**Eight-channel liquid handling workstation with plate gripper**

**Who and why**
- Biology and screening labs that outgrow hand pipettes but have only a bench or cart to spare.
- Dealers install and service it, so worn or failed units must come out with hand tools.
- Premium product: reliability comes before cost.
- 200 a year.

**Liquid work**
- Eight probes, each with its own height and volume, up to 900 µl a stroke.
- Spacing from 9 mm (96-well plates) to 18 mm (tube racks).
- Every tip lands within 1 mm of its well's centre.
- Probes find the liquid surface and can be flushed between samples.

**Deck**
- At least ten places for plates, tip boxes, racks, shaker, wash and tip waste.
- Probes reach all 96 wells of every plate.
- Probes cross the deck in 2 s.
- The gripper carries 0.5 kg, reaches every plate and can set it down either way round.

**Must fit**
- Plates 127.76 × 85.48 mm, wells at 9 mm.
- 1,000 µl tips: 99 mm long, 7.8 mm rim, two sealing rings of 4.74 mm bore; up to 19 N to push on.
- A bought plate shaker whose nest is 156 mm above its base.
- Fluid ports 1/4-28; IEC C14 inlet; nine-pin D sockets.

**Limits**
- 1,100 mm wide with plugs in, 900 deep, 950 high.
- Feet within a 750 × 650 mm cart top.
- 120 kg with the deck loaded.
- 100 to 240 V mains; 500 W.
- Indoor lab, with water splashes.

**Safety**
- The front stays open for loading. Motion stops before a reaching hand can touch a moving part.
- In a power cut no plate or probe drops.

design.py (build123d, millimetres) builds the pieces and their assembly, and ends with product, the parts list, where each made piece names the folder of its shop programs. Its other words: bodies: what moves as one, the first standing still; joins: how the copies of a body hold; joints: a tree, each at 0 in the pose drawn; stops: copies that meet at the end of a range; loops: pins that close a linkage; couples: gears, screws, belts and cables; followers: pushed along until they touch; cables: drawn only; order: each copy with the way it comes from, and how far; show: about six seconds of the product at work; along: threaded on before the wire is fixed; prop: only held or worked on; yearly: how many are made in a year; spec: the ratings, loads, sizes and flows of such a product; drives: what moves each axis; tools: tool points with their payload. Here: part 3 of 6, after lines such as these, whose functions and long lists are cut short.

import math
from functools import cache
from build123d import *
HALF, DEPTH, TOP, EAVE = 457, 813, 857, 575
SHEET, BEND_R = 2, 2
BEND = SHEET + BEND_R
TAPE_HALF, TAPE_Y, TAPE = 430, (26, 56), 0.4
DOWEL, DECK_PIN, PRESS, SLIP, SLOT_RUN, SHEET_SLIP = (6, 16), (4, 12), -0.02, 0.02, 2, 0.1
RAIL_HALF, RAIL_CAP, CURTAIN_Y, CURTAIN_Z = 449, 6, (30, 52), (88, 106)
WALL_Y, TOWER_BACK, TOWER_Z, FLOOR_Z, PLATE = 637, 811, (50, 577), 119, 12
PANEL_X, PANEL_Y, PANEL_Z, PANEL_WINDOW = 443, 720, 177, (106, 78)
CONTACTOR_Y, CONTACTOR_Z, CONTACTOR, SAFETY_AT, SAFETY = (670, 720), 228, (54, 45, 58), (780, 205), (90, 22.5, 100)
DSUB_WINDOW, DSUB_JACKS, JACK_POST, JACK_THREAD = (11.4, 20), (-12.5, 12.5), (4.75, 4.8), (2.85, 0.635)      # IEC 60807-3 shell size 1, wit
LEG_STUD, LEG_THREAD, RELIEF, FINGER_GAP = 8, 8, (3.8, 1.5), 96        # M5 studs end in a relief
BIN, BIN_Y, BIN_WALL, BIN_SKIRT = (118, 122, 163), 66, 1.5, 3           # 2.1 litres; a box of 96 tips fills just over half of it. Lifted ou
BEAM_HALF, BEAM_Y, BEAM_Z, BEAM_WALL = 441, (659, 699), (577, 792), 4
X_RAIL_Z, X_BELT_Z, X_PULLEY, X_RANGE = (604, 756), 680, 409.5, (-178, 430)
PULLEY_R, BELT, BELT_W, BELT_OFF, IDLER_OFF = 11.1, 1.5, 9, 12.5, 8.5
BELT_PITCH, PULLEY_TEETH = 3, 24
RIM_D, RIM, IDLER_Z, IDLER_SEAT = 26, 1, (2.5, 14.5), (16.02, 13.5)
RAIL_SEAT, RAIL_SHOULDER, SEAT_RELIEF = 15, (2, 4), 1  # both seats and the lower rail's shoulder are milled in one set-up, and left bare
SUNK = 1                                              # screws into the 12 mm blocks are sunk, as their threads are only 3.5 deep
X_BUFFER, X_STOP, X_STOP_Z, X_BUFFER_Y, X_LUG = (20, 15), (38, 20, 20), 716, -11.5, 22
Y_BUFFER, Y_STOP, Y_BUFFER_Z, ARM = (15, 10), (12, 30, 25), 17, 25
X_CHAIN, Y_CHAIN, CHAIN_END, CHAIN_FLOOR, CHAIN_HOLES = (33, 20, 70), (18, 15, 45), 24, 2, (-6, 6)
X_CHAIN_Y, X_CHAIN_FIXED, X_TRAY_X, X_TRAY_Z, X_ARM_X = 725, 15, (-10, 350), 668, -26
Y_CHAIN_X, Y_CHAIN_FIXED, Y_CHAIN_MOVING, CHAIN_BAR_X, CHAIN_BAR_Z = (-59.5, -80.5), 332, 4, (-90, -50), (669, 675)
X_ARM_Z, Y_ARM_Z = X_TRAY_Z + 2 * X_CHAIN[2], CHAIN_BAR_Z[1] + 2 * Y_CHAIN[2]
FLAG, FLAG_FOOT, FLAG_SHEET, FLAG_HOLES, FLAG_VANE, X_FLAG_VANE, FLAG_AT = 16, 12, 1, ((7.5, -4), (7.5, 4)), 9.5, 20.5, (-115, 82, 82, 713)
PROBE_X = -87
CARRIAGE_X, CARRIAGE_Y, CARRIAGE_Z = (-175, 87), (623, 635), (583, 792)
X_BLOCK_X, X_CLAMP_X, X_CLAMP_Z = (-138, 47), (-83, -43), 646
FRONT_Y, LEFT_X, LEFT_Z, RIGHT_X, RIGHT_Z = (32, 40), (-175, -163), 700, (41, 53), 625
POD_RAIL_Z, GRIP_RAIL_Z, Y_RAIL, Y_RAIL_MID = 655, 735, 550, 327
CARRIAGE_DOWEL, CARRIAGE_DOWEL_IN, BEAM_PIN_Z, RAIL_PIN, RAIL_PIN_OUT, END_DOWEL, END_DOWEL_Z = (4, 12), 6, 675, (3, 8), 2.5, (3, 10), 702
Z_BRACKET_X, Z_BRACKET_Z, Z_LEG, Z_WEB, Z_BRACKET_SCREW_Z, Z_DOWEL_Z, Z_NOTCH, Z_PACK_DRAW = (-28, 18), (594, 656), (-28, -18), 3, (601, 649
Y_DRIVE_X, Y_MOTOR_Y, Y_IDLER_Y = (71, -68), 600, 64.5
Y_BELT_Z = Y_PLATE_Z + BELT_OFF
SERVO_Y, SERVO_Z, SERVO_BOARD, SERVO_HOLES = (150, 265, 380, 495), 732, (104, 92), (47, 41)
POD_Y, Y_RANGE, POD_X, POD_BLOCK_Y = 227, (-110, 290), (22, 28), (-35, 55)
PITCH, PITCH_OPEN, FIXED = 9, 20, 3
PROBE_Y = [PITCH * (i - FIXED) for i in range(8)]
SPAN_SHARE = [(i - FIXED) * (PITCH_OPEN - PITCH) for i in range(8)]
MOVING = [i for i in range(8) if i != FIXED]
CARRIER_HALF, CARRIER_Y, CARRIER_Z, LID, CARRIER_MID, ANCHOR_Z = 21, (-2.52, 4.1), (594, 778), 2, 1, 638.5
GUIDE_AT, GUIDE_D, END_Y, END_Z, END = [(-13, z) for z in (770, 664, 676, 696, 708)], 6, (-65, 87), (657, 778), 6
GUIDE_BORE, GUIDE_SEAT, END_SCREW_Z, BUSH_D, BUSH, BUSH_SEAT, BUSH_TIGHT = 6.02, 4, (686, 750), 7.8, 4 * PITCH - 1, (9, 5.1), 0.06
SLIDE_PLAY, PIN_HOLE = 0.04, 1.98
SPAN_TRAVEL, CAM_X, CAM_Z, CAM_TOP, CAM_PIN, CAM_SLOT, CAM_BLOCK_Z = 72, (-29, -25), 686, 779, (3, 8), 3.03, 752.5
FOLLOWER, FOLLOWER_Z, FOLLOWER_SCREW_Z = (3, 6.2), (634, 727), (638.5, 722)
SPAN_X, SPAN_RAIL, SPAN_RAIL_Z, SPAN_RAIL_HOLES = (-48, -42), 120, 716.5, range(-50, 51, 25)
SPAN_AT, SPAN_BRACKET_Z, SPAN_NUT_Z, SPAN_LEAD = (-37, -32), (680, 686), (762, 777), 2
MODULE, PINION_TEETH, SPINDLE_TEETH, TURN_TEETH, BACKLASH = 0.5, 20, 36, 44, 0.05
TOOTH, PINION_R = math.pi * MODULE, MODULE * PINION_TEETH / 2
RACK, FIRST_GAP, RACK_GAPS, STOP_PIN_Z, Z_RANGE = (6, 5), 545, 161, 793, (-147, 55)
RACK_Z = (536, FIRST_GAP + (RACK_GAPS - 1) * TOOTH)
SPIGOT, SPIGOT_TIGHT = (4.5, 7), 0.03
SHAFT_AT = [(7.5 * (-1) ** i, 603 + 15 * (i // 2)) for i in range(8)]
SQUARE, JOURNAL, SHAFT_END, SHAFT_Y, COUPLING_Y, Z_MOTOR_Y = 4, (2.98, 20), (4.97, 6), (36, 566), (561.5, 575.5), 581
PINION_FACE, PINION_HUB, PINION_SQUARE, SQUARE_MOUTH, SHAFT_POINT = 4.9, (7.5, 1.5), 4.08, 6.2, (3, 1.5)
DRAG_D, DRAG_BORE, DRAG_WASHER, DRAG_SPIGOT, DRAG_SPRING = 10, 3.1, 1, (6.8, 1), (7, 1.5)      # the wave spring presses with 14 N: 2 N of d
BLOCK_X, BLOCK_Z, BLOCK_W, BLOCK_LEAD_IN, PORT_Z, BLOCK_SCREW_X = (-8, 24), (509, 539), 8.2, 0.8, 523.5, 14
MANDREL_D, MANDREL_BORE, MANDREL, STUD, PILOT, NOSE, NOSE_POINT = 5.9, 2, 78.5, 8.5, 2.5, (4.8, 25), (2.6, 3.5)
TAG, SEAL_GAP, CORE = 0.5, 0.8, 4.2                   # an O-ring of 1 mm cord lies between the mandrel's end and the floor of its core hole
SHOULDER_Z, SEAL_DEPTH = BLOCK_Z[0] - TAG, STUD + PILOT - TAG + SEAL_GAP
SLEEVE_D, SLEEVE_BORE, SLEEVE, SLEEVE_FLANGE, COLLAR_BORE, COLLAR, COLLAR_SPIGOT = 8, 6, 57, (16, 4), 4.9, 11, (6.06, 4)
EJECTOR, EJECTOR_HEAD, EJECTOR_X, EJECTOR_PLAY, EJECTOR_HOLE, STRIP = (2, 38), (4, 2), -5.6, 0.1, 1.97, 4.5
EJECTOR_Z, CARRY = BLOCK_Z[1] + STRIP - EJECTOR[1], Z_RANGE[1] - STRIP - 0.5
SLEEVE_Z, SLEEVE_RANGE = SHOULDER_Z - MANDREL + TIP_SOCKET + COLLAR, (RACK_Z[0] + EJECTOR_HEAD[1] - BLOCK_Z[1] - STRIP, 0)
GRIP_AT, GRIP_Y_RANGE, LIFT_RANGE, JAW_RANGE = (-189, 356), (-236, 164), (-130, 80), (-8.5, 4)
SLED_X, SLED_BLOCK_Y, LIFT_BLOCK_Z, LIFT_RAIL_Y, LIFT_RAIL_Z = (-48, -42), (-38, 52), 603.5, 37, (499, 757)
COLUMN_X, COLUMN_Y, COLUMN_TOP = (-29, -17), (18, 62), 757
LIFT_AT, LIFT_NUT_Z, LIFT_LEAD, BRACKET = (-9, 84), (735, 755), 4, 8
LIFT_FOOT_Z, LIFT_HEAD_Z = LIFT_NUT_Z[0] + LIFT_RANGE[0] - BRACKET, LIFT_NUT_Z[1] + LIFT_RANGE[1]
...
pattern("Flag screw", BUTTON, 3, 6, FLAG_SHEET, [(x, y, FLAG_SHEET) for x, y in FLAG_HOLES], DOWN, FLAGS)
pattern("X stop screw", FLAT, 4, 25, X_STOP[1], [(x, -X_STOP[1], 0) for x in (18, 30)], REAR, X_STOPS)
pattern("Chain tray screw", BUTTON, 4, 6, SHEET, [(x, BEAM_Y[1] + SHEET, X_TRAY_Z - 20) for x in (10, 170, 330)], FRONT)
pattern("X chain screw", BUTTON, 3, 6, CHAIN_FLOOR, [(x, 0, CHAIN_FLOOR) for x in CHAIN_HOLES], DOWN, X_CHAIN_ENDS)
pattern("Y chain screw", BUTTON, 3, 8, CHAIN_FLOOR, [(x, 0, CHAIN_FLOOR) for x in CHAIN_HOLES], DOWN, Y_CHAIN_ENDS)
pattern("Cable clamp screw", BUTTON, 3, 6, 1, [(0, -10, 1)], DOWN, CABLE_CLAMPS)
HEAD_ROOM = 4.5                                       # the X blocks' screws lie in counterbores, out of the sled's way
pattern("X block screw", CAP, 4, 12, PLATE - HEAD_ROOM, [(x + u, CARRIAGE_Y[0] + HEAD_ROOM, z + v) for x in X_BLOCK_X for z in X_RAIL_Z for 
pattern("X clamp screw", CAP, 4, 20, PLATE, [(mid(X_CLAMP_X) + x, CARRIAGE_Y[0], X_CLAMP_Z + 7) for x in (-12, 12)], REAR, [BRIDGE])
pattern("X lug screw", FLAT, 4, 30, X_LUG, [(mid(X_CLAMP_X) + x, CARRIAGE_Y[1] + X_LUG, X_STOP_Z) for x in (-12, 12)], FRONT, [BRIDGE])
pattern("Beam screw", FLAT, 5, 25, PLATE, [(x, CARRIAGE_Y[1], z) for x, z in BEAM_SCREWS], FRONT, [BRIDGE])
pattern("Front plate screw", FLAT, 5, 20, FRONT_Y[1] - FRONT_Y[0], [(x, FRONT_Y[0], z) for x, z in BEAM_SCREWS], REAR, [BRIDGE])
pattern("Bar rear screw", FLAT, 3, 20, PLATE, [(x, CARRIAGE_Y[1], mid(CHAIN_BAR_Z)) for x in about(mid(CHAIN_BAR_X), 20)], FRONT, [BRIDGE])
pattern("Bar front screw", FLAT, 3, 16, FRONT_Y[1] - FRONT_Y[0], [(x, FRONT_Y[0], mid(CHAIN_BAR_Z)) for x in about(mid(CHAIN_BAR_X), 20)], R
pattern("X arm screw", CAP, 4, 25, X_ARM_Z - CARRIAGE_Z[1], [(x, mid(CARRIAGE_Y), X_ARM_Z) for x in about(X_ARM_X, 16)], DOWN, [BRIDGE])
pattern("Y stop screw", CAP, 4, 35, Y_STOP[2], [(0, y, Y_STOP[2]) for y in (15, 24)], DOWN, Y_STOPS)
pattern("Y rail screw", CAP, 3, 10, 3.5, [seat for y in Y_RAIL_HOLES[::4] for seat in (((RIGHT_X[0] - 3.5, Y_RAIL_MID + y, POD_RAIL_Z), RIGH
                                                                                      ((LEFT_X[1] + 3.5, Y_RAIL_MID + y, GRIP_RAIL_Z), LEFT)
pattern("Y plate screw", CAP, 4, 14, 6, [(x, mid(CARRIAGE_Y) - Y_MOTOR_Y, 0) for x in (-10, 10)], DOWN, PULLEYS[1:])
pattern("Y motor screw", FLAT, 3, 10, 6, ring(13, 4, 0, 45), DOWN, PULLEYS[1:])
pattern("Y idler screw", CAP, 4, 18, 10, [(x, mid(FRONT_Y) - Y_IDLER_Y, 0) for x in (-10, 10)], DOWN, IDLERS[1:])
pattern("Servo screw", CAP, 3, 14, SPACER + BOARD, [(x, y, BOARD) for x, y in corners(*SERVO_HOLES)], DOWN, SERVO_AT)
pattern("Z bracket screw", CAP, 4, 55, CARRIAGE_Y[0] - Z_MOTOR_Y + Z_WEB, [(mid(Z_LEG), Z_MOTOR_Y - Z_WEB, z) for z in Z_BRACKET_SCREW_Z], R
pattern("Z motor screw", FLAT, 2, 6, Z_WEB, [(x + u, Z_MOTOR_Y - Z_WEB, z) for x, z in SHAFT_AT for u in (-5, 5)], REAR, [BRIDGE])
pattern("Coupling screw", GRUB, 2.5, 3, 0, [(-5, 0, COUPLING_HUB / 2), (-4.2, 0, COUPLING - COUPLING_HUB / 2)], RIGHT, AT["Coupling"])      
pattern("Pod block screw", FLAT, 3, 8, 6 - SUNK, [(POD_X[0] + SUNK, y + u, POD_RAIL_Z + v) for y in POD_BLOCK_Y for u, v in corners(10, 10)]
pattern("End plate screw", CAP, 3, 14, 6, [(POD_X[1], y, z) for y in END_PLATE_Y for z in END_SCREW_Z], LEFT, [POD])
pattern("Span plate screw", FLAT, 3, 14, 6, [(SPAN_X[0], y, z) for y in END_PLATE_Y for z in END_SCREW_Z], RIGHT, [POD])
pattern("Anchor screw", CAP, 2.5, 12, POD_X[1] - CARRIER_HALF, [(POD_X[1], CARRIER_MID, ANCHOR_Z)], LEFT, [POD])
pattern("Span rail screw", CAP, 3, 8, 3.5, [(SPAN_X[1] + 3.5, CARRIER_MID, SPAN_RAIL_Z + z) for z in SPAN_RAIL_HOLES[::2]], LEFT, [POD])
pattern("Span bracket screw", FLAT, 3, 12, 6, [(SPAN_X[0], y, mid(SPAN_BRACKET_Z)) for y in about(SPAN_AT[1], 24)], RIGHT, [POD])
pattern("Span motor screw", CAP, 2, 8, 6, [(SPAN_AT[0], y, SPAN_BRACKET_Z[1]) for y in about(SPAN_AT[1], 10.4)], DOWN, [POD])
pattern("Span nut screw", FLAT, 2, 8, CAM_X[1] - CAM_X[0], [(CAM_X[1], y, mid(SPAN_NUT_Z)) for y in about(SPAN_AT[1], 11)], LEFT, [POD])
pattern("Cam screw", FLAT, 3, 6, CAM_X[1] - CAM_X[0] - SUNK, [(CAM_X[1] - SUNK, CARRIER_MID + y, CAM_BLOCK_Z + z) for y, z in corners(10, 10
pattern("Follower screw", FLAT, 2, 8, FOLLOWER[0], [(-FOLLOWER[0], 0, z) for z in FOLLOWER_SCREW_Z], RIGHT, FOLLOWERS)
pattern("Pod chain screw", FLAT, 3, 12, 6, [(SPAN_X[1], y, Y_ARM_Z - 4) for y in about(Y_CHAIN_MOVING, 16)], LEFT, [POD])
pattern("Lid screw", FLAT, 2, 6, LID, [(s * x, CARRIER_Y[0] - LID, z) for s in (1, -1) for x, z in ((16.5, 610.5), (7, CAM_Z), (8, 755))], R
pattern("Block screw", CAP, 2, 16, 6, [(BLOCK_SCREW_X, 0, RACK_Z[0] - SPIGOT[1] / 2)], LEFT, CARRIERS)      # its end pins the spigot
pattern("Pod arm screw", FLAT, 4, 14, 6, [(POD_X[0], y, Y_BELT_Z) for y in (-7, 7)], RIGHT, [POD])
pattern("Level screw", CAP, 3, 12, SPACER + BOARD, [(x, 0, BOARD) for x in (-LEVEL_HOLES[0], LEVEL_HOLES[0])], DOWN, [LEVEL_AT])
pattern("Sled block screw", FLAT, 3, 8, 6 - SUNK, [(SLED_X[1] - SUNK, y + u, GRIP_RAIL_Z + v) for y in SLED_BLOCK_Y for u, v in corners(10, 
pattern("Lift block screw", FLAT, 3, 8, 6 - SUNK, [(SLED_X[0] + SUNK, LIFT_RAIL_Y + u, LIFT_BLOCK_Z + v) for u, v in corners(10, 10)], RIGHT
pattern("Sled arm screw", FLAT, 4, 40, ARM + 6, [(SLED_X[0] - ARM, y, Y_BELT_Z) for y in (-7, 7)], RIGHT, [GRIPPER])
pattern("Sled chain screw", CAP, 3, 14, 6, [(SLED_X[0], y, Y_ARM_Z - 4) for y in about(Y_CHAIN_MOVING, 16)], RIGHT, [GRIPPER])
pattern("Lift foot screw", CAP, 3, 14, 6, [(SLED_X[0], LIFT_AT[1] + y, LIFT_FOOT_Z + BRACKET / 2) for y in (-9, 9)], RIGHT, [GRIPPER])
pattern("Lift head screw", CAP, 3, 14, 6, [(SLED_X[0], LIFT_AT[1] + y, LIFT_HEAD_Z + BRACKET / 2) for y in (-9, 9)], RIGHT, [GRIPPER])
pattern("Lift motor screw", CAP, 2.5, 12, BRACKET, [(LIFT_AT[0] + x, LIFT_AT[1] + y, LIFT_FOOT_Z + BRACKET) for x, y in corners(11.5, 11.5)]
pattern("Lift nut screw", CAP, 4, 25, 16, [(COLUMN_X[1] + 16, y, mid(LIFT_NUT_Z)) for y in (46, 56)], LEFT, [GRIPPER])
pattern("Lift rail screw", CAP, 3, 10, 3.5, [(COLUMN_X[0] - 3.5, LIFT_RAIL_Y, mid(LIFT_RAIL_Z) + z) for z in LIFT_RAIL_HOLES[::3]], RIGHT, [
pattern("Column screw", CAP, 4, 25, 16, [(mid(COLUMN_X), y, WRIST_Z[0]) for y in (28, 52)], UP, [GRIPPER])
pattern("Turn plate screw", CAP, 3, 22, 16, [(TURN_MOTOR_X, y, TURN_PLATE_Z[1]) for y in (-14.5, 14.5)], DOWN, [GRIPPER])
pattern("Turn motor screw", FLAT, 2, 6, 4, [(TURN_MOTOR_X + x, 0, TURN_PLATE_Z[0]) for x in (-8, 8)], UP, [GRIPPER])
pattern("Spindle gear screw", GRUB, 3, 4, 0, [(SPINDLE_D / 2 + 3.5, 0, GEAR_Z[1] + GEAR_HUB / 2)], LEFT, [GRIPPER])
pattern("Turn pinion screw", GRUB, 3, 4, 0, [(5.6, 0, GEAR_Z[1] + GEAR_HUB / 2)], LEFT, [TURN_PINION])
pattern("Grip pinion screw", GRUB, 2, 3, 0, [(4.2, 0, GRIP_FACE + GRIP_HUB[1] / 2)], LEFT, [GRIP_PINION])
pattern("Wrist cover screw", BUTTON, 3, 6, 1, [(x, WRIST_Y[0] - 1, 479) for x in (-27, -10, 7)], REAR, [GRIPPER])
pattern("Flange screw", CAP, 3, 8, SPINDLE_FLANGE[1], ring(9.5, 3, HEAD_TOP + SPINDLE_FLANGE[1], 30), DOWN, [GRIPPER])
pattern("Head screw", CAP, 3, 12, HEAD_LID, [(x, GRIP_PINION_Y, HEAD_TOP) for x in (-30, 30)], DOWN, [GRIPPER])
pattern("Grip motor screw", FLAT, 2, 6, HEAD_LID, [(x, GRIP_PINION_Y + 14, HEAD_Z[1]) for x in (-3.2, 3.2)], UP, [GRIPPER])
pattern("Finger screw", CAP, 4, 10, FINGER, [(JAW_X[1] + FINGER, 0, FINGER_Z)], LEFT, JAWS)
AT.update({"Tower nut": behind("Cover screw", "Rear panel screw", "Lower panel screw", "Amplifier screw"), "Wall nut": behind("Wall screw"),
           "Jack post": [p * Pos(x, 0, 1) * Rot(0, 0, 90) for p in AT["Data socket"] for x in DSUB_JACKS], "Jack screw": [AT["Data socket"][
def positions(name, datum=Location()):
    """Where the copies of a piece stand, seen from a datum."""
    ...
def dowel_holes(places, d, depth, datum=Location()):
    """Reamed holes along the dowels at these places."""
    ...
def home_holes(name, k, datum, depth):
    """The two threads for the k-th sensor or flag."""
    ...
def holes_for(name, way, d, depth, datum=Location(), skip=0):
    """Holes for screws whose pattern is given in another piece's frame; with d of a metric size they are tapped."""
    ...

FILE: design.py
# ---------------------------------------------------------------- X axis and belt drives
def make_cross_beam():
    (front, rear), (low, high), span = BEAM_Y, BEAM_Z, (-BEAM_HALF, BEAM_HALF)
    inner, pad = front + BEAM_WALL, front + 2 * BEAM_WALL
    with BuildPart() as p:
        pads("x", span, [(mid(BEAM_Y), mid(BEAM_Z))], (rear - front, high - low), 1)
        for z0, z1, wall in ((low + 8, 630, pad), (634, 726, inner), (730, high - BEAM_WALL, pad)):      # cells
            windows("x", span, [((wall + rear - BEAM_WALL) / 2, (z0 + z1) / 2)], (rear - BEAM_WALL - wall, z1 - z0), 2)
        for z, zone in zip(X_RAIL_Z, ((low, 630), (730, high))):                   # the seats stand proud
            block(span, (front, front + SEAT_RELIEF), zone, CUT)
            block(span, (front, front + SEAT_RELIEF), about(z, RAIL_SEAT))
        foot = X_RAIL_Z[0] - RAIL_SEAT / 2
        block(span, (front - RAIL_SHOULDER[0], front + SEAT_RELIEF), (foot - RAIL_SHOULDER[1], foot))
        tap("Beam bolt", "X rail screw", "Tension screw", "Chain tray screw")
        dowel_holes(AT["Beam dowel"], DOWEL[0] + PRESS, DOWEL[1])
        holes_for("X motor screw", REAR, 4.5, BEAM_WALL)
        sink(positions("X motor screw"), REAR, 8.96)
        drill([(-X_PULLEY, front, X_BELT_Z)], REAR, 22, BEAM_WALL)
        drill([(-X_PULLEY, rear, X_BELT_Z)], FRONT, 46, BEAM_WALL)
        drill([(X_PULLEY, front, X_BELT_Z)], REAR, 14, BEAM_WALL)
        drill(positions("X stop screw"), REAR, 4, X_STOP[1] + BEAM_WALL)
        home_holes("Sensor screw", 0, Location(), BEAM_WALL)
    return p.part


@cache
def make_x_stop():
    with BuildPart() as p:
        block((0, X_STOP[0]), (-X_STOP[1], 0), about(0, X_STOP[2]))
        tapped([(0, X_BUFFER_Y, 0)], RIGHT, 6, 10)
        clear("X stop screw")
    return p.part


@cache
def make_y_stop():
    with BuildPart() as p:
        block(about(0, Y_STOP[0]), (0, Y_STOP[1]), (0, Y_STOP[2]))
        tapped([(0, 0, Y_BUFFER_Z)], REAR, 4, 8)
        clear("Y stop screw")
    return p.part


@cache
def flag(vane):
    edge = -FLAG_SHEET / 2
    with BuildPart() as p:
        block((edge + 2 * FLAG_SHEET, FLAG_FOOT), about(0, FLAG), (0, FLAG_SHEET))
        flange((edge, -FLAG / 2, 0), (edge, FLAG / 2, 0), LEFT, UP, vane, FLAG_SHEET, FLAG_SHEET)
        clear("Flag screw")
    return p.part


def make_x_flag():
    return flag(X_FLAG_VANE)


def make_home_flag():
    return flag(FLAG_VANE)


def make_chain_tray():
    (left, right), wall = X_TRAY_X, BEAM_Y[1]
    with BuildPart() as p:
        block(X_TRAY_X, (wall, wall + SHEET), (X_TRAY_Z - 30, X_TRAY_Z - BEND))
        flange((left, wall, X_TRAY_Z), (right, wall, X_TRAY_Z), UP, REAR, 48)
        clear("Chain tray screw")
        drill(positions("X chain screw")[:2], DOWN, 3, CHAIN_FLOOR + SHEET)
    return p.part


def make_x_chain_arm():
    (front, rear), foot, end = CARRIAGE_Y, CARRIAGE_Z[1], X_CHAIN_Y + X_CHAIN[0] / 2
    with BuildPart() as p:
        slab("x", about(X_ARM_X, 28), [(front, foot), (rear, foot), (rear, X_ARM_Z - 6, 6), (end, X_ARM_Z - 6), (end, X_ARM_Z), (front, X_ARM_Z)])
        clear("X arm screw")
        drill(positions("X chain screw", BRIDGE)[2:], DOWN, 3, CHAIN_FLOOR + 6)
    return p.part


def make_chain_bar():
    with BuildPart() as p:                            # the Y chains lie on it
        block(CHAIN_BAR_X, (FRONT_Y[1], CARRIAGE_Y[0]), CHAIN_BAR_Z)
        tap("Bar rear screw", "Bar front screw")
        drill([(x, Y_CHAIN_FIXED + y, CHAIN_BAR_Z[1]) for x in Y_CHAIN_X for y in CHAIN_HOLES], DOWN, 3, 6)
    return p.part


def chain_arm(face, x, screws):
    """It reaches from a face to the chain at x."""
    with BuildPart() as p:
        block((face, x + math.copysign(Y_CHAIN[0] / 2, x - face)), about(Y_CHAIN_MOVING, 25), (Y_ARM_Z - 8, Y_ARM_Z))
        tap(screws)
        drill([(x, Y_CHAIN_MOVING + y, Y_ARM_Z) for y in CHAIN_HOLES], DOWN, 3, 8)
    return p.part


def make_pod_chain_arm():
    return chain_arm(SPAN_X[0], Y_CHAIN_X[0], "Pod chain screw")


def make_sled_chain_arm():
    return chain_arm(SLED_X[1], PROBE_X + Y_CHAIN_X[1] - GRIP_AT[0], "Sled chain screw")


def make_tension_slide():
    face = (BEAM_Y[0] - 4, BEAM_Y[0])
    with BuildPart() as p:
        pads("y", face, [(X_PULLEY, X_BELT_Z)], (40, 62), 4)
        windows("y", face, [(x, z) for x, _, z in positions("Tension screw")], (12.5, 4.5))
        drill([(X_PULLEY, face[0], X_BELT_Z)], REAR, 5, 4)
    return p.part


@cache
def make_idler():
    (low, high), (seat, shoulder), tread = IDLER_Z, IDLER_SEAT, 2 * PULLEY_R
    with BuildPart() as p:                            # seat for two 625 bearings
        turned([(shoulder, low), (RIM_D, low), (RIM_D, low + RIM), (tread, low + RIM), (tread, high - RIM), (RIM_D, high - RIM), (RIM_D, high),
                (seat + 1, high), (seat, high - 0.5), (seat, low + RIM), (shoulder, low + RIM)])
    return p.part


@cache
def make_clamp_plate():
    """It stands on two feet beside the belt, whose teeth lie in its grooves."""
    with BuildPart() as p:
        pads("z", (-BELT, 3), [(0, 0)], (23, 24), 2)
        block(about(0, BELT_W + 0.6), about(0, 24), (-BELT, 0), CUT)
        windows("z", (0, 1.2), [(0, BELT_PITCH * k) for k in range(-3, 4)], (BELT_W + 0.6, 1.9))
        clear("Clamp screw")
    return p.part


def make_x_clamp():
    top = X_BELT_Z - BELT_OUT
    with BuildPart() as p:
        block(X_CLAMP_X, (CARRIAGE_Y[1], BEAM_Y[0] - 1), (X_CLAMP_Z, top))
        tap("X clamp screw")
        tapped([(x, y, top) for x, y, _ in positions("Clamp screw", BRIDGE)[:2]], DOWN, 3, 7)
    return p.part


def make_x_lug():
    with BuildPart() as p:                            # it meets the buffers, above the belt and clear of the Z motors
        block(X_CLAMP_X, (CARRIAGE_Y[1], CARRIAGE_Y[1] + X_LUG), about(X_STOP_Z, X_STOP[2]))
        clear("X lug screw")
    return p.part


def belt_arm(start, end, screws):
    with BuildPart() as p:
        block((start, end), about(0, ARM), about(Y_BELT_Z, ARM))
        tap(screws)
        tapped([(end, 0, Y_BELT_Z + z) for z in (-8, 8)], LEFT, 3, 7)
    return p.part


def make_pod_belt_arm():
    return belt_arm(POD_X[1], Y_DRIVE_X[0] - BELT_OUT, "Pod arm screw")


def make_sled_belt_arm():
    return belt_arm(SLED_X[1], PROBE_X + Y_DRIVE_X[1] - BELT_OUT - GRIP_AT[0], "Sled arm screw")


def make_sled_lug():
    with BuildPart() as p:                            # it meets the buffers
        block((SLED_X[0] - ARM, SLED_X[0]), about(0, ARM), about(Y_BELT_Z, ARM))
        clear("Sled arm screw")
    return p.part


# ---------------------------------------------------------------- bridge
def make_carriage():
    (left, right), (low, top), (half, roof) = CARRIAGE_X, CARRIAGE_Z, Z_NOTCH
    with BuildPart() as p:                            # its lower left corner clears the hood arm; the Z motors stand in its notch
        slab("y", CARRIAGE_Y, [(left + 10, low, 2), (-half, low, 2), (-half, roof, 6), (half, roof, 6), (half, low, 2), (right, low, 2), (right, top, 2), (left, top, 2),
                               (left, 640, 10), (left + 10, 630, 10)])
        windows("y", CARRIAGE_Y, [(-47, X_STOP_Z + z) for z in (-25, 25)], (126, 26), 10)
        windows("y", CARRIAGE_Y, [(-74, 618)], (72, 44), 10)
        clear("X block screw", "X clamp screw", "Beam screw", "Bar rear screw")
        drill(positions("X block screw", BRIDGE), FRONT, 7.6, HEAD_ROOM)
        tap("X arm screw", "Z bracket screw")
        dowel_holes(AT["Carriage dowel"], CARRIAGE_DOWEL[0] + PRESS, CARRIAGE_DOWEL[1], BRIDGE)
        home_holes("Flag screw", 0, BRIDGE, 6)
        drill([q + w * X_LUG for q, w in SCREWS["X lug screw"][4]], FRONT, 4, PLATE)
        holes_for("Y plate screw", DOWN, 4, 10, BRIDGE, 6)
    return p.part


def side_beam(x, low, way, rail_z):
    block(x, (FRONT_Y[1], CARRIAGE_Y[0]), (low, CARRIAGE_Z[1]))
    tap("Beam screw", "Front plate screw")
    face = x[0] if way == RIGHT else x[1]
    drill([(face, y, z) for _, y, z in positions("Y rail screw", BRIDGE) if abs(z - rail_z) < 1], way, 3, PLATE)
    tapped([(mid(x), y, CARRIAGE_Z[1]) for u, y, _ in positions("Y stop screw", BRIDGE) if x[0] < u < x[1]], DOWN, 4, 12)
    home_holes("Sensor screw", 1 if way == RIGHT else 2, BRIDGE, 6)


def make_right_beam():
    with BuildPart() as p:
        side_beam(RIGHT_X, RIGHT_Z, RIGHT, POD_RAIL_Z)
        windows("x", RIGHT_X, [(y, SERVO_Z) for y in SERVO_Y], (78, 88), 10)
        drill([(RIGHT_X[0], y, z) for _, y, z in positions("Servo screw", BRIDGE)], RIGHT, 3, PLATE)
        dowel_holes(AT["Rail pin"], RAIL_PIN[0] + PRESS, RAIL_PIN[1], BRIDGE)
        dowel_holes(AT["Carriage dowel"][:1], CARRIAGE_DOWEL[0] + SLIP, CARRIAGE_DOWEL[1] + 1, BRIDGE)
    return p.part


def make_left_beam():
    with BuildPart() as p:
        side_beam(LEFT_X, LEFT_Z, LEFT, GRIP_RAIL_Z)
        windows("x", LEFT_X, [(y, 760) for y in SERVO_Y], (80, 24), 10)
    return p.part


def make_front_plate():
    (left, right), top = CARRIAGE_X, CARRIAGE_Z[1]
    with BuildPart() as p:
        slab("y", FRONT_Y, [(left, top, 2), (left, LEFT_Z, 2), (-110, LEFT_Z, 20), (-92, 664, 6), (-33, 664, 10), (-18, 592, 4), (24, 592, 4),
                            (RIGHT_X[1] + 3, RIGHT_Z, 8), (right, 760, 10), (right, top, 2)])
        windows("y", FRONT_Y, [(-60, 746)], (160, 52), 10)
        clear("Front plate screw", "Bar front screw")
        holes_for("Y idler screw", DOWN, 4, 10, BRIDGE, 10)
        seats = [(x, FRONT_Y[1], z) for x, z in SHAFT_AT]                          # for 683 bearings
        drill(seats, FRONT, 5.6, 8)
        drill(seats, FRONT, *SHAFT_SEAT)
        sink(seats, FRONT, SHAFT_SEAT[0] + 0.6)
    return p.part


@cache
def make_y_motor_plate():
    with BuildPart() as p:
        pads("z", (-6, 0), [(0, 8.5)], (34, 53), 3)
        drill([(0, 0, 0)], DOWN, 16, 6)
        clear("Y plate screw", "Y motor screw")
    return p.part


@cache
def make_y_idler_plate():
    with BuildPart() as p:                            # its slots give 6 to slip the belt on and 2.5 to tension it
        pads("z", (-10, 0), [(0, -14.5)], (34, 51), 3)
        windows("z", (-10, 0), [(p.X, p.Y - 1.75) for p, _ in SCREWS["Y idler screw"][4]], (4.5, 13))
        drill([(0, 0, 0)], DOWN, 5, 10)
    return p.part


def make_z_bracket():
    (left, right), front, foot = Z_BRACKET_X, Z_MOTOR_Y - Z_WEB, CARRIAGE_Y[0]
    d, deep = CARRIAGE_DOWEL[0] + SLIP, CARRIAGE_DOWEL[1] - CARRIAGE_DOWEL_IN + 1
    with BuildPart() as p:
        slab("z", Z_BRACKET_Z, [(left, front), (right, front), (right, Z_MOTOR_Y), (Z_LEG[1], Z_MOTOR_Y), (Z_LEG[1], foot), (left, foot)])
        drill([(x, front, z) for x, z in SHAFT_AT], REAR, 4.5, Z_WEB)
        clear("Z motor screw")
        drill([(mid(Z_LEG), front, z) for z in Z_BRACKET_SCREW_Z], REAR, 4.8, foot - front)
        drill([(mid(Z_LEG), foot, Z_DOWEL_Z[0])], FRONT, d, deep)
        slot("y", (foot - deep, foot), (mid(Z_LEG), Z_DOWEL_Z[1]), (0, 1), d)
    return p.part


@cache
def make_z_shaft():
    """Its pointed end finds the mouths of pinion and coupling; its corners are turned off there. The long journal lets it slide forward out of the coupling."""
    length, (point, cone), (end_d, end), corner = SHAFT_Y[1] - SHAFT_Y[0], SHAFT_POINT, SHAFT_END, 1.5 * SQUARE
    with BuildPart() as p:
        turned([(0, 0), (JOURNAL[0] - 1, 0), (JOURNAL[0], 0.5), JOURNAL, (corner, JOURNAL[1]), (corner, length - end - 1), (end_d, length - end), (end_d, length - cone),
                (point, length), (0, length)])
        block(about(0, SQUARE), about(0, SQUARE), (0, length), Mode.INTERSECT)
    return p.part


@cache
def make_drag_washer():
    """Its spigot centres the wave spring."""
    d, spigot = DRAG_SPIGOT
    with BuildPart() as p:
        turned([(DRAG_BORE, 0), (DRAG_D, 0), (DRAG_D, DRAG_WASHER), (d, DRAG_WASHER), (d, DRAG_WASHER + spigot), (DRAG_BORE, DRAG_WASHER + spigot)])
    return p.part


@cache
def make_z_pinion():
    d, hub = PINION_HUB
    with BuildPart() as p:
        gear(PINION_TEETH, about(0, PINION_FACE))
        rods([(0, 0, -PINION_FACE / 2 - hub)], UP, d, PINION_FACE + 2 * hub)
        block(about(0, PINION_SQUARE), about(0, PINION_SQUARE), (-5, 5), CUT)
        sink([(0, 0, -PINION_FACE / 2 - hub)], UP, SQUARE_MOUTH)
    return p.part


# ---------------------------------------------------------------- pod and probes
def make_pod_plate():
    front, rear, shoulder = END_Y[0] - END, END_Y[1] + END, END_Z[1]
    with BuildPart() as p:
        slab("x", POD_X, [(front, 630, 2), (rear, 630, 2), (rear, shoulder, 4), (46, shoulder, 8), (46, 823, 8), (-46, 823, 8), (-46, shoulder, 8), (front, shoulder, 4)])
        windows("x", POD_X, [(y, 730) for y in (-35, 50)], (40, 76), 8)
        clear("Pod block screw", sunk=SUNK)
        clear("End plate screw", "Anchor screw", "Pod arm screw")
        drill([(POD_X[0], y, z) for _, y, z in positions("Level screw", POD) + positions("Cable clamp screw", POD)[:1]], RIGHT, 3, 6)
        dowel_holes(AT["End plate dowel"], END_DOWEL[0] + PRESS, END_DOWEL[1], POD)
        home_holes("Flag screw", 1, POD, 6)
    return p.part


@cache
def make_end_plate():
    left, right = SPAN_X[1], POD_X[0]
    with BuildPart() as p:
        pads("y", (0, END), [((left + right) / 2, mid(END_Z))], (right - left, END_Z[1] - END_Z[0]), 2)
        windows("y", (0, END), [(-10, 731)], (36, 26), 6)
        drill([(x, 0, z) for x, z in GUIDE_AT], REAR, GUIDE_BORE, GUIDE_SEAT + 0.1)
        for x, way in ((left, RIGHT), (right, LEFT)):
            tapped([(x, END / 2, z) for z in END_SCREW_Z], way, 3, 9)
        drill([(right, END / 2, END_DOWEL_Z)], LEFT, END_DOWEL[0] + SLIP, 5)
    return p.part


def make_end_plate_front():
    return mirror(make_end_plate(), Plane.XZ)


def make_span_plate():
    (low, top), notch = END_Z, about(SPAN_AT[1], 16)
    front, rear = END_Y[0] - END, END_Y[1] + END
    with BuildPart() as p:
        slab("x", SPAN_X, [(front, low + 18, 4), (notch[0], low + 18, 2), (notch[0], SPAN_BRACKET_Z[0] + 1, 3), (notch[1], SPAN_BRACKET_Z[0] + 1, 3), (notch[1], low - 1, 2),
                           (20, low - 1, 4), (40, low + 18, 10), (rear, low + 18, 4), (rear, top, 4), (front, top, 4)])
        windows("x", SPAN_X, [(-36, 728), (50, 728)], (44, 64), 8)
        clear("Span plate screw", "Span bracket screw", "Pod chain screw")
        drill(positions("Span rail screw", POD), LEFT, 3, 3.5 + 6)
    return p.part


def cam_slot(i):
    """Where the pin of carrier i lies in the cam, as (y, z), closed and open."""
    y = PROBE_Y[i] + CARRIER_MID
    return (y, CAM_Z), (y + SPAN_SHARE[i], CAM_Z + SPAN_TRAVEL)


def make_span_cam():
    (front, low), (far_front, high), (rear, _), (far_rear, _) = *cam_slot(0), *cam_slot(7)
    with BuildPart() as p:
        slab("x", CAM_X, [(front - 5, low - 7, 4), (rear + 5, low - 7, 4), (far_rear + 5, high - 8, 4), (far_rear + 5, CAM_TOP, 4),
                          (far_front - 5, CAM_TOP, 4), (far_front - 5, high - 8, 4)])
        with BuildSketch(mode=Mode.PRIVATE) as slots:
            for closed, opened in map(cam_slot, MOVING):
                SlotCenterPoint((Vector(closed) + Vector(opened)) / 2, opened, CAM_SLOT)
        push(slots.sketch, "x", CAM_X, CUT)
        clear("Cam screw", sunk=SUNK)
        clear("Span nut screw")
    return p.part


@cache
def make_follower():
    """It spreads the cam pin's load over its carrier."""
    thick, wide = FOLLOWER
    with BuildPart() as p:
        pads("x", (-thick, 0), [(0, mid(FOLLOWER_Z))], (wide, FOLLOWER_Z[1] - FOLLOWER_Z[0]))
        drill([(0, 0, CAM_Z)], LEFT, CAM_PIN[0] + PRESS, thick)
        clear("Follower screw")
    return p.part


def make_span_bracket():
    (x, y), right = SPAN_AT, CAM_X[0] - 1
    with BuildPart() as p:
        pads("z", SPAN_BRACKET_Z, [((SPAN_X[1] + right) / 2, y)], (right - SPAN_X[1], 32), 1)
        windows("z", SPAN_BRACKET_Z, [(x + 6, y)], (17, 5))
        clear("Span motor screw")
        tap("Span bracket screw")
    return p.part

def carrier_blank(span):
    pads("y", span, [(0, mid(CARRIER_Z))], (2 * CARRIER_HALF, CARRIER_Z[1] - CARRIER_Z[0]), 1)
    drill([(x, span[0], z) for x, z in SHAFT_AT], REAR, PINION_HUB[0] + 0.1, span[1] - span[0])
    drill([(x, span[0], z) for x, z in GUIDE_AT[1:]], REAR, BUSH_D + 0.4, span[1] - span[0])


@cache
def bush(place):
    """Its seat lies in the carrier, under the lid; the ends reach through the neighbours."""
    (seat_d, seat), start = BUSH_SEAT, -4 - PITCH * place
    with BuildPart() as p:
        turned([(GUIDE_BORE, start), (BUSH_D, start), (BUSH_D, -seat / 2), (seat_d + BUSH_TIGHT, -seat / 2), (seat_d + BUSH_TIGHT, seat / 2), (BUSH_D, seat / 2),
                (BUSH_D, start + BUSH), (GUIDE_BORE, start + BUSH)])
    return p.part


def make_end_bush():
    return bush(0)


def make_middle_bush():
    return bush(1)


@cache
def make_carrier():
    """One piece serves all eight probes: it has a pocket at each shaft, and a seat at each bush."""
    (face, rear), floor = CARRIER_Y, CARRIER_Y[0] + RACK[1] + SLIDE_PLAY
    with BuildPart() as p:
        carrier_blank(CARRIER_Y)
        block(about(0, RACK[0] + SLIDE_PLAY), (face, floor), CARRIER_Z, CUT)
        drill([(x, face, z) for x, z in SHAFT_AT], REAR, 11.6, floor - face)
        drill([(x, face, z) for x, z in GUIDE_AT[1:]], REAR, *BUSH_SEAT)
        windows("y", CARRIER_Y, GUIDE_AT[:1], (GUIDE_BORE, 8), 2.1)
        drill([q + w * LID for q, w in SCREWS["Lid screw"][4]], REAR, 2, rear - face)
        tapped([(CARRIER_HALF, CARRIER_MID, ANCHOR_Z)], LEFT, 2.5, 6.5)
        tapped([(-CARRIER_HALF, CARRIER_MID, z) for z in FOLLOWER_SCREW_Z], RIGHT, 2, 6)
    return p.part


@cache
def make_carrier_lid():
    span, stop = (CARRIER_Y[0] - LID, CARRIER_Y[0]), STOP_PIN_Z + Z_RANGE[0] - 1
    with BuildPart() as p:
        carrier_blank(span)
        drill([(x, span[0], z) for x, z in GUIDE_AT[:1]], REAR, 6.6, LID)
        windows("y", span, [(0, stop + 70)], (3, 140))
        clear("Lid screw")
    return p.part


@cache
def make_rack():
    with BuildPart() as p:
        block(about(0, RACK[0]), about(0, RACK[1]), RACK_Z)
        slab("y", about(0, RACK[1]), rack_gaps(RACK[0] / 2 - MODULE, FIRST_GAP, RACK_GAPS), CUT)
        d, end = SPIGOT[0] + SPIGOT_TIGHT, RACK_Z[0] - SPIGOT[1]
        turned([(0, end), (d - 1, end), (d, end + 0.5), (d, RACK_Z[0]), (0, RACK_Z[0])])
        drill([(-RACK[0] / 2, 0, RACK_Z[0] - SPIGOT[1] / 2)], RIGHT, 2.1, RACK[0])
        drill([(0, -RACK[1] / 2, STOP_PIN_Z)], REAR, PIN_HOLE, RACK[1])
    return p.part


@cache
def make_probe_block():
    with BuildPart() as p:
        pads("y", about(0, BLOCK_W), [(mid(BLOCK_X), mid(BLOCK_Z))], (BLOCK_X[1] - BLOCK_X[0], BLOCK_Z[1] - BLOCK_Z[0]), 1)
        chamfer([e for e in p.edges() if abs(e.center().Y) > BLOCK_W / 2 - 0.1], BLOCK_LEAD_IN)
        block(BLOCK_X, about(0, RACK[1] - SPIGOT_TIGHT), (RACK_Z[0], BLOCK_Z[1]), CUT)
        drill([(0, 0, RACK_Z[0])], DOWN, SPIGOT[0], SPIGOT[1] + 1)
        drill([(EJECTOR_X, 0, BLOCK_Z[0])], UP, EJECTOR[0] + EJECTOR_PLAY, BLOCK_Z[1] - BLOCK_Z[0])
        for d, end in ((4.2, BLOCK_SCREW_X), (METRIC[2][1], BLOCK_SCREW_X - SCREWS["Block screw"][3]), (2, 0)):
            drill([(BLOCK_X[1], 0, RACK_Z[0] - SPIGOT[1] / 2)], LEFT, d, BLOCK_X[1] - end)
        for d, depth in ((5, STUD + 1), (CORE, SEAL_DEPTH), (MANDREL_BORE + 0.2, PORT_Z + 0.5 - BLOCK_Z[0])):
            drill([(0, 0, BLOCK_Z[0])], UP, d, depth)
        tapped([(BLOCK_X[1], 0, PORT_Z)], LEFT, 5, 12)
        drill([(BLOCK_X[1], 0, PORT_Z)], LEFT, 2.6, BLOCK_X[1])
    return p.part


@cache
def make_mandrel():
    (nose, reach), top = NOSE, MANDREL + STUD + PILOT
    with BuildPart() as p:
        turned([(MANDREL_BORE, 0), (NOSE_POINT[0], 0), (nose, NOSE_POINT[1]), (nose, reach), (MANDREL_D, reach), (MANDREL_D, MANDREL), *stud_profile(MANDREL, STUD),
                (RELIEF[0], top), (MANDREL_BORE, top)])
    return p.part


@cache
def tube(outer, bore, length):
    with BuildPart() as p:
        turned([(bore, 0), (outer, 0), (outer, length), (bore, length)])
    return p.part


@cache
def make_sleeve():
    """The ejector pin stands on the floor of a hole in its flange."""
    flange_d, flange_t = SLEEVE_FLANGE
    with BuildPart() as p:
        turned([(SLEEVE_BORE, 0), (SLEEVE_D, 0), (SLEEVE_D, SLEEVE - flange_t), (flange_d, SLEEVE - flange_t), (flange_d, SLEEVE), (SLEEVE_BORE, SLEEVE)])
        block(about(0, flange_d + 2), about(0, BLOCK_W), (0, SLEEVE), Mode.INTERSECT)
        drill([(EJECTOR_X, 0, SLEEVE)], DOWN, EJECTOR_HOLE, SLEEVE_Z + SLEEVE - EJECTOR_Z)
    return p.part


@cache
def make_collar():
    d, spigot = COLLAR_SPIGOT
    with BuildPart() as p:
        turned([(COLLAR_BORE, 0), (SLEEVE_D, 0), (SLEEVE_D, COLLAR), (d, COLLAR), (d, COLLAR + spigot - 0.4), (d - 0.3, COLLAR + spigot), (COLLAR_BORE, COLLAR + spigot)])
    return p.part


# ---------------------------------------------------------------- gripper
def make_sled():
    rear, top = LIFT_AT[1] + 13, LIFT_HEAD_Z + BRACKET
    with BuildPart() as p:
        slab("x", SLED_X, [(18, 578, 4), (rear, 578, 4), (rear, top, 2), (60, top, 8), (14, 823, 20), (-14, 823, 4), (-60, 755, 10), (-60, 716, 4), (18, 690, 10)])
        windows("x", SLED_X, [(55, z) for z in (640, 665, 690)], (46, 12))
        clear("Sled block screw", "Lift block screw", sunk=SUNK)
        clear("Sled arm screw", "Sled chain screw", "Lift foot screw", "Lift head screw")
        home_holes("Flag screw", 2, GRIPPER, 6)
        home_holes("Sensor screw", 3, GRIPPER, 6)
    return p.part


def lift_bracket(z, screws):
    pads("z", (z, z + BRACKET), [((SLED_X[1] + 7) / 2, LIFT_AT[1])], (7 - SLED_X[1], 29), 2)
    tap(screws)


def make_lift_foot():
    with BuildPart() as p:
        lift_bracket(LIFT_FOOT_Z, "Lift foot screw")
        windows("z", (LIFT_FOOT_Z, LIFT_FOOT_Z + BRACKET), [(LIFT_AT[0] + 12, LIFT_AT[1])], (32, 8))
        clear("Lift motor screw")
    return p.part


def make_lift_head():
    top = [(*LIFT_AT, LIFT_HEAD_Z + BRACKET)]
    with BuildPart() as p:                            # seat for a 684 bearing
        lift_bracket(LIFT_HEAD_Z, "Lift head screw")
        drill(top, DOWN, 7, BRACKET)
        drill(top, DOWN, *LIFT_SEAT)
        sink(top, DOWN, LIFT_SEAT[0] + 0.6)
    return p.part


def make_column():
    with BuildPart() as p:
        block(COLUMN_X, COLUMN_Y, (WRIST_Z[1], COLUMN_TOP))
        tap("Column screw", "Lift rail screw")
        drill([(COLUMN_X[0], q.Y, q.Z) for q, _ in SCREWS["Lift nut screw"][4]], RIGHT, 4, PLATE)
        tapped([(COLUMN_X[1], *positions("Cable clamp screw", GRIPPER)[1][1:])], LEFT, 3, 6)
        home_holes("Flag screw", 3, GRIPPER, 6)
    return p.part


def make_wrist():
    top, (wide, deep) = [(0, 0, WRIST_Z[1])], TURN_GROOVE
    swing = TURN_RANGE[1] * SPINDLE_TEETH / TURN_TEETH - math.degrees((wide - TURN_PIN[0]) / 2 / TURN_PIN_R)
    with BuildPart() as p:                            # a 6800 bearing sits in each face, against the web between them
        pads("z", WRIST_Z, [(mid(WRIST_X), mid(WRIST_Y))], (WRIST_X[1] - WRIST_X[0], WRIST_Y[1] - WRIST_Y[0]), 2)
        drill(top, DOWN, 16, 16)
        for face, way in ((top, DOWN), ([(0, 0, WRIST_Z[0])], UP)):
            drill(face, way, *WRIST_SEAT)
            sink(face, way, WRIST_SEAT[0] + 0.6)
        clear("Column screw")
        tap("Turn plate screw", "Wrist cover screw")
        with BuildSketch(Plane.XY.offset(WRIST_Z[1])):
            with BuildLine(mode=Mode.PRIVATE):
                arc = CenterArc((TURN_MOTOR_X, 0), TURN_PIN_R, TURN_PHASE - swing, 2 * swing)
            SlotArc(arc, wide)
        extrude(amount=-deep, mode=CUT)
    return p.part


def make_turn_plate():
    with BuildPart() as p:
        pads("z", TURN_PLATE_Z, [(TURN_MOTOR_X, 0)], (23, 35.5), 2)
        drill([(TURN_MOTOR_X, 0, TURN_PLATE_Z[0])], UP, 8, 4)
        clear("Turn plate screw", "Turn motor screw")
    return p.part


def make_wrist_cover():
    left, right, front, low = WRIST_X[0] - 1, WRIST_X[1] + 1, WRIST_Y[0] - 1, WRIST_Z[0] + 4
    with BuildPart() as p:
        block((left + 2, right - 2), (front, front + 1), (low, COVER_TOP - 2))
        for x, out in ((left, LEFT), (right, RIGHT)):
            flange((x, front, low), (x, front, COVER_TOP - 3), out, REAR, 36, 1, 1)
        flange((left + 3, front, COVER_TOP), (right - 3, front, COVER_TOP), UP, REAR, 26, 1, 1)
        clear("Wrist cover screw")
    return p.part


def make_spindle():
    (flange_d, flange_t), (pilot, shoulder, top) = SPINDLE_FLANGE, SPINDLE_Z
    with BuildPart() as p:
        turned([(SPINDLE_BORE, pilot), (SPINDLE_PILOT, pilot), (SPINDLE_PILOT, 0), (flange_d, 0), (flange_d, flange_t), (SPINDLE_NECK, flange_t),
                (SPINDLE_NECK, shoulder), (SPINDLE_D, shoulder), (SPINDLE_D, top - 0.5), (SPINDLE_D - 1, top), (SPINDLE_BORE, top)])
        drill([(q.X, q.Y, 0) for q, _ in SCREWS["Flange screw"][4]], UP, 3.4, flange_t)
        drill([(0, SPINDLE_NECK / 2, 20)], FRONT, 4.5, SPINDLE_NECK / 2)           # the grip motor's lead leaves here
        block((SPINDLE_FLAT[0], SPINDLE_D), about(0, SPINDLE_D), (top - SPINDLE_FLAT[1], top), CUT)
    return p.part


def turn_gear(teeth, hub_d, bore):
    gear(teeth, GEAR_Z)
    rods([(0, 0, GEAR_Z[1])], UP, hub_d, GEAR_HUB)
    drill([(0, 0, WRIST_Z[1])], UP, bore, GEAR_Z[1] + GEAR_HUB - WRIST_Z[1])
    drill([(hub_d / 2, 0, GEAR_Z[1] + GEAR_HUB / 2)], LEFT, 3, hub_d / 2)


def make_spindle_gear():
    with BuildPart() as p:                            # its nose bears on the inner ring
        rods([(0, 0, WRIST_Z[1])], UP, GEAR_NOSE, GEAR_Z[0] - WRIST_Z[1])
        turn_gear(SPINDLE_TEETH, GEAR_HUBS[0], GEAR_BORES[0])
    return p.part


def make_turn_pinion():
    with BuildPart() as p:
        turn_gear(TURN_TEETH, GEAR_HUBS[1], GEAR_BORES[1])
        drill([(TURN_PIN_R, 0, GEAR_Z[0])], UP, TURN_PIN[0] + PRESS, GEAR_Z[1] - GEAR_Z[0])
    return p.part


def make_head_lid():
    span = (HEAD_Z[1], HEAD_TOP)
    with BuildPart() as p:
        slab("z", span, [(-HEAD_HALF, 44, 3), (-HEAD_HALF, 6, 3), (-22, -15, 6), (22, -15, 6), (HEAD_HALF, 6, 3), (HEAD_HALF, 44, 3)])
        drill([(0, 0, span[0])], UP, SPINDLE_NECK, HEAD_LID)
        drill([(0, GRIP_PINION_Y, span[0])], UP, 4.5, HEAD_LID)
        stops = [(s * (JAW_PIN_X + mid(JAW_RANGE)), GRIP_PINION_Y + s * mid(JAW_Y)) for s in (1, -1)]
        windows("z", span, stops, (JAW_RANGE[1] - JAW_RANGE[0] + 2, 3))
        tap("Flange screw")
        clear("Head screw", "Grip motor screw")
    return p.part


def make_head():
    span = (JAW_Z[0] - 0.05, HEAD_Z[1])
    with BuildPart() as p:
        pads("z", HEAD_Z, [(0, GRIP_PINION_Y)], (2 * HEAD_HALF, 36), 3)
        block(about(0, 100), about(GRIP_PINION_Y, SLIDE_PLAY - 2 * JAW_Y[0]), span, CUT)
        pads("z", span, [(0, GRIP_PINION_Y)], (ISLAND, -SLIDE_PLAY - 2 * JAW_Y[1]))      # the jaws' feet close up to its ends
        drill([(0, GRIP_PINION_Y, span[1])], DOWN, 13, span[1] - span[0])
        tap("Head screw")
    return p.part


@cache
def jaw_blank():
    (tail, face), (outer, inner), heel = JAW_X, JAW_Y, JAW_X[1] - JAW_FOOT
    with BuildPart() as p:
        slab("z", JAW_Z, [(tail, outer), (face, outer), (face, -outer), (heel, -outer), (heel, inner, JAW_FILLET), (tail, inner)])
    return p.part


@cache
def make_jaw():
    with BuildPart() as p:
        add(jaw_blank())
        slab("z", JAW_Z, [(x, y) for y, x in rack_gaps(-PINION_R, -(JAW_GAPS // 2) * TOOTH, JAW_GAPS)], CUT)
        drill([(JAW_X[1], 0, FINGER_Z)], LEFT, 4, JAW_FOOT)
        dowel_holes(AT["Finger pin"][:2], FINGER_PIN[0], FINGER_PIN[1] + 1, JAWS[0])
        drill([(JAW_PIN_X, mid(JAW_Y), JAW_Z[1])], DOWN, PIN_HOLE, JAW_Z[1] - JAW_Z[0])
    return p.part


def make_grip_pinion():
    with BuildPart() as p:
        gear(PINION_TEETH, (0, GRIP_FACE))
        rods([(0, 0, GRIP_FACE)], UP, *GRIP_HUB)
        drill([(0, 0, 0)], UP, GRIP_BORE, GRIP_FACE + GRIP_HUB[1])
        drill([(GRIP_HUB[0] / 2, 0, GRIP_FACE + GRIP_HUB[1] / 2)], LEFT, 2, GRIP_HUB[0] / 2)
    return p.part


@cache
def make_finger():
    toe = GRIP_POINT[0] + (PAD_APART + PAD_SIZE[0]) / 2 + 1
    with BuildPart() as p:
        slab("x", (0, FINGER), [(12, 438, 2), (42, 438, 4), (73, 407, 6), (toe, 407, 2), (toe, 396, 2), (50, 396, 2), (50, 408, 6), (36, 422, 4), (12, 422, 2)])
        drill([(0, GRIP_PINION_Y, FINGER_Z)], RIGHT, METRIC[4][1], FINGER)
        drill([(0, GRIP_PINION_Y + s * mid(JAW_Y), FINGER_Z) for s in (1, -1)], RIGHT, FINGER_PIN[0], FINGER)
    return p.part


@cache
def make_finger_pad():
    with BuildPart() as p:
        pads("x", (0, PAD), [(0, 0)], PAD_SIZE, 2)
    return p.part


# ---------------------------------------------------------------- circuit boards
@cache
def board(size, holes):
    with BuildPart() as p:
        block(about(0, size[0]), about(0, size[1]), (0, BOARD))
        drill([(x, y, 0) for x, y in set(corners(*holes))], UP, 3.2, BOARD)
    return p.part


def make_control_board():
    return board(CONTROL_BOARD, CONTROL_HOLES)


def make_servo_board():
    return board(SERVO_BOARD, SERVO_HOLES)


def make_level_board():
    return board(LEVEL_BOARD, LEVEL_HOLES)


def make_lamp_board():
    return board(LAMP_BOARD, LAMP_HOLES)


# ---------------------------------------------------------------- bought pieces
@cache
def screw(standard, d, length):
    _, _, cap, button, key = METRIC[d]
    head = {CAP: [(d, 0), (cap, 0), (cap, 0.9 * d), (cap - 0.2 * d, d), (0, d)],
            BUTTON: [(d, 0), (button, 0), (button, 0.08 * d), (0.8 * button, 0.35 * d), (0.45 * button, 0.55 * d), (0, 0.55 * d)],
            FLAT: [(d, -0.62 * d), (2.24 * d, 0), (0, 0)], GRUB: [(d, 0), (0, 0)]}[standard]
    key *= {CAP: 1, GRUB: 0.6}.get(standard, 0.8)
    with BuildPart() as p:
        turned([(0, -length), (0.78 * d, -length), (d, 0.12 * d - length), *head])
        push(outline([q[:2] for q in ring(key / math.sqrt(3), 6, 0)]), "z", (head[-1][1] - 0.35 * d, head[-1][1]), CUT)
    return p.part


def screws(name):
    return [p * screw(*SCREWS[name][:3]) for p in AT[name]]


@cache
def stepped(*steps, bore=0, start=0):
    """A round bought piece, from the (diameter, length) of its steps along z."""
    profile, z = [(bore, start)], start
    for d, length in steps:
        profile, z = profile + [(d, z), (d, z + length)], z + length
    with BuildPart() as p:
        turned(profile + [(bore, z)])
    return p.part


@cache
def nut(d, flats, height):
    with BuildPart() as p:
        slab("z", (0, height), [q[:2] for q in ring(flats / math.sqrt(3), 6, 0)])
        drill([(0, 0, 0)], UP, d, height)
    return p.part


@cache
def make_foot():
    with BuildPart() as p:
        turned([(0, 0), (34, 0), (36, 2), (36, 8), (16, 14), (10, 14), (10, 72), (0, 72)])
    return p.part

def make_curtain():
    with BuildPart() as p:
        block((-430, 430), (CURTAIN_Y[0] + 1, CURTAIN_Y[1]), CURTAIN_Z)
        tap("Curtain screw")
    return p.part


def make_supply():
    with BuildPart() as p:
        block((INNER, INNER + 40.5), (664, 791), (270, 500))
        tap("Supply screw")
    return p.part


def make_amplifier():
    with BuildPart() as p:
        block((-INNER - 3, -INNER), about(738, 124), about(470, 76))
        block((-INNER - 26, -INNER - 3), about(738, 100), about(470, 76))
        clear("Amplifier screw")
    return p.part


@cache
def make_fan():
    with BuildPart() as p:
        pads("z", (0, 25), [(0, 0)], (60, 60), 4)
        drill([(0, 0, 0)], UP, 57, 25)
        rods([(0, 0, 2)], UP, 26, 21)
        block(about(0, 58), about(0, 3), (0, 3))
        block(about(0, 3), about(0, 58), (0, 3))
        tap("Fan screw")
    return p.part


def make_inlet():
    with BuildPart() as p:
        pads("x", (PANEL_X, PANEL_X + 3), [(PANEL_Y, PANEL_Z)], (50, 54), 4)
        pads("x", (PANEL_X - 45, PANEL_X), [(PANEL_Y, PANEL_Z)], (27.6, 47.6), 2)
        windows("x", (PANEL_X - 14, PANEL_X + 3), [(PANEL_Y, PANEL_Z - 12)], (24, 16), 3)
        block((PANEL_X + 3, PANEL_X + 6), about(PANEL_Y, 19), about(PANEL_Z + 14, 12))
        clear("Inlet screw")
    return p.part


@cache
def make_data_socket():
    with BuildPart() as p:
        pads("z", (0, 1), [(0, 0)], (31, 12.5), 1)
        pads("z", (-10, 0), [(0, 0)], (19.3, 10.7), 2.5)
        pads("z", (1, 7), [(0, 0)], (17, 8.4), 2.5)
        drill([(x, 0, 0) for x in DSUB_JACKS], UP, 3.1, 1)
    return p.part


@cache
def make_jack_post():
    flats, height = JACK_POST
    with BuildPart() as p:
        slab("z", (0, height), [q[:2] for q in ring(flats / math.sqrt(3), 6, 0)])
        rods([(0, 0, 0)], DOWN, 3, 5)
        drill([(0, 0, height)], DOWN, JACK_THREAD[0], 4)
    return p.part


def make_data_plug():
    face = 1 + JACK_POST[1]
    with BuildPart() as p:
        slab("y", about(0, 16), [(-16, face), (16, face), (16, 26), (8, 26), (7, 42), (4, 58), (-4, 58), (-7, 42), (-8, 26), (-16, 26)])
        pads("z", (2, face), [(0, 0)], (18.4, 9.8), 3)
        windows("z", (2, 7.2), [(0, 0)], (17.1, 8.5), 2.5)
        drill([(x, 0, face) for x in DSUB_JACKS], UP, 3.1, 26)
    return p.part


@cache
def make_contactor():
    with BuildPart() as p:
        pads("x", (-CONTACTOR[0], 0), [(0, 0)], CONTACTOR[1:], 2)
        tap("Contactor screw")
    return p.part


def make_safety_relay():
    with BuildPart() as p:
        pads("x", (-INNER - SAFETY[0], -INNER), [SAFETY_AT], SAFETY[1:], 2)
        tap("Safety relay screw")
    return p.part


def make_reflector_tape():
    with BuildPart() as p:
        block((-TAPE_HALF, TAPE_HALF), TAPE_Y, (EAVE - TAPE, EAVE))
    return p.part


def make_tip_bin():
    """It stands between the cheeks of the tip waste and lifts out over its wall, to the front."""
    inside = [v - 2 * BIN_WALL for v in BIN[:2]]
    with BuildPart() as p:
        pads("z", (SHEET, SHEET + BIN[2]), [(0, BIN_Y)], BIN[:2], 6)
        for span in ((SHEET, SHEET + BIN_SKIRT), (SHEET + BIN_SKIRT + BIN_WALL, SHEET + BIN[2])):
            windows("z", span, [(0, BIN_Y)], inside, 6 - BIN_WALL)
    return p.part
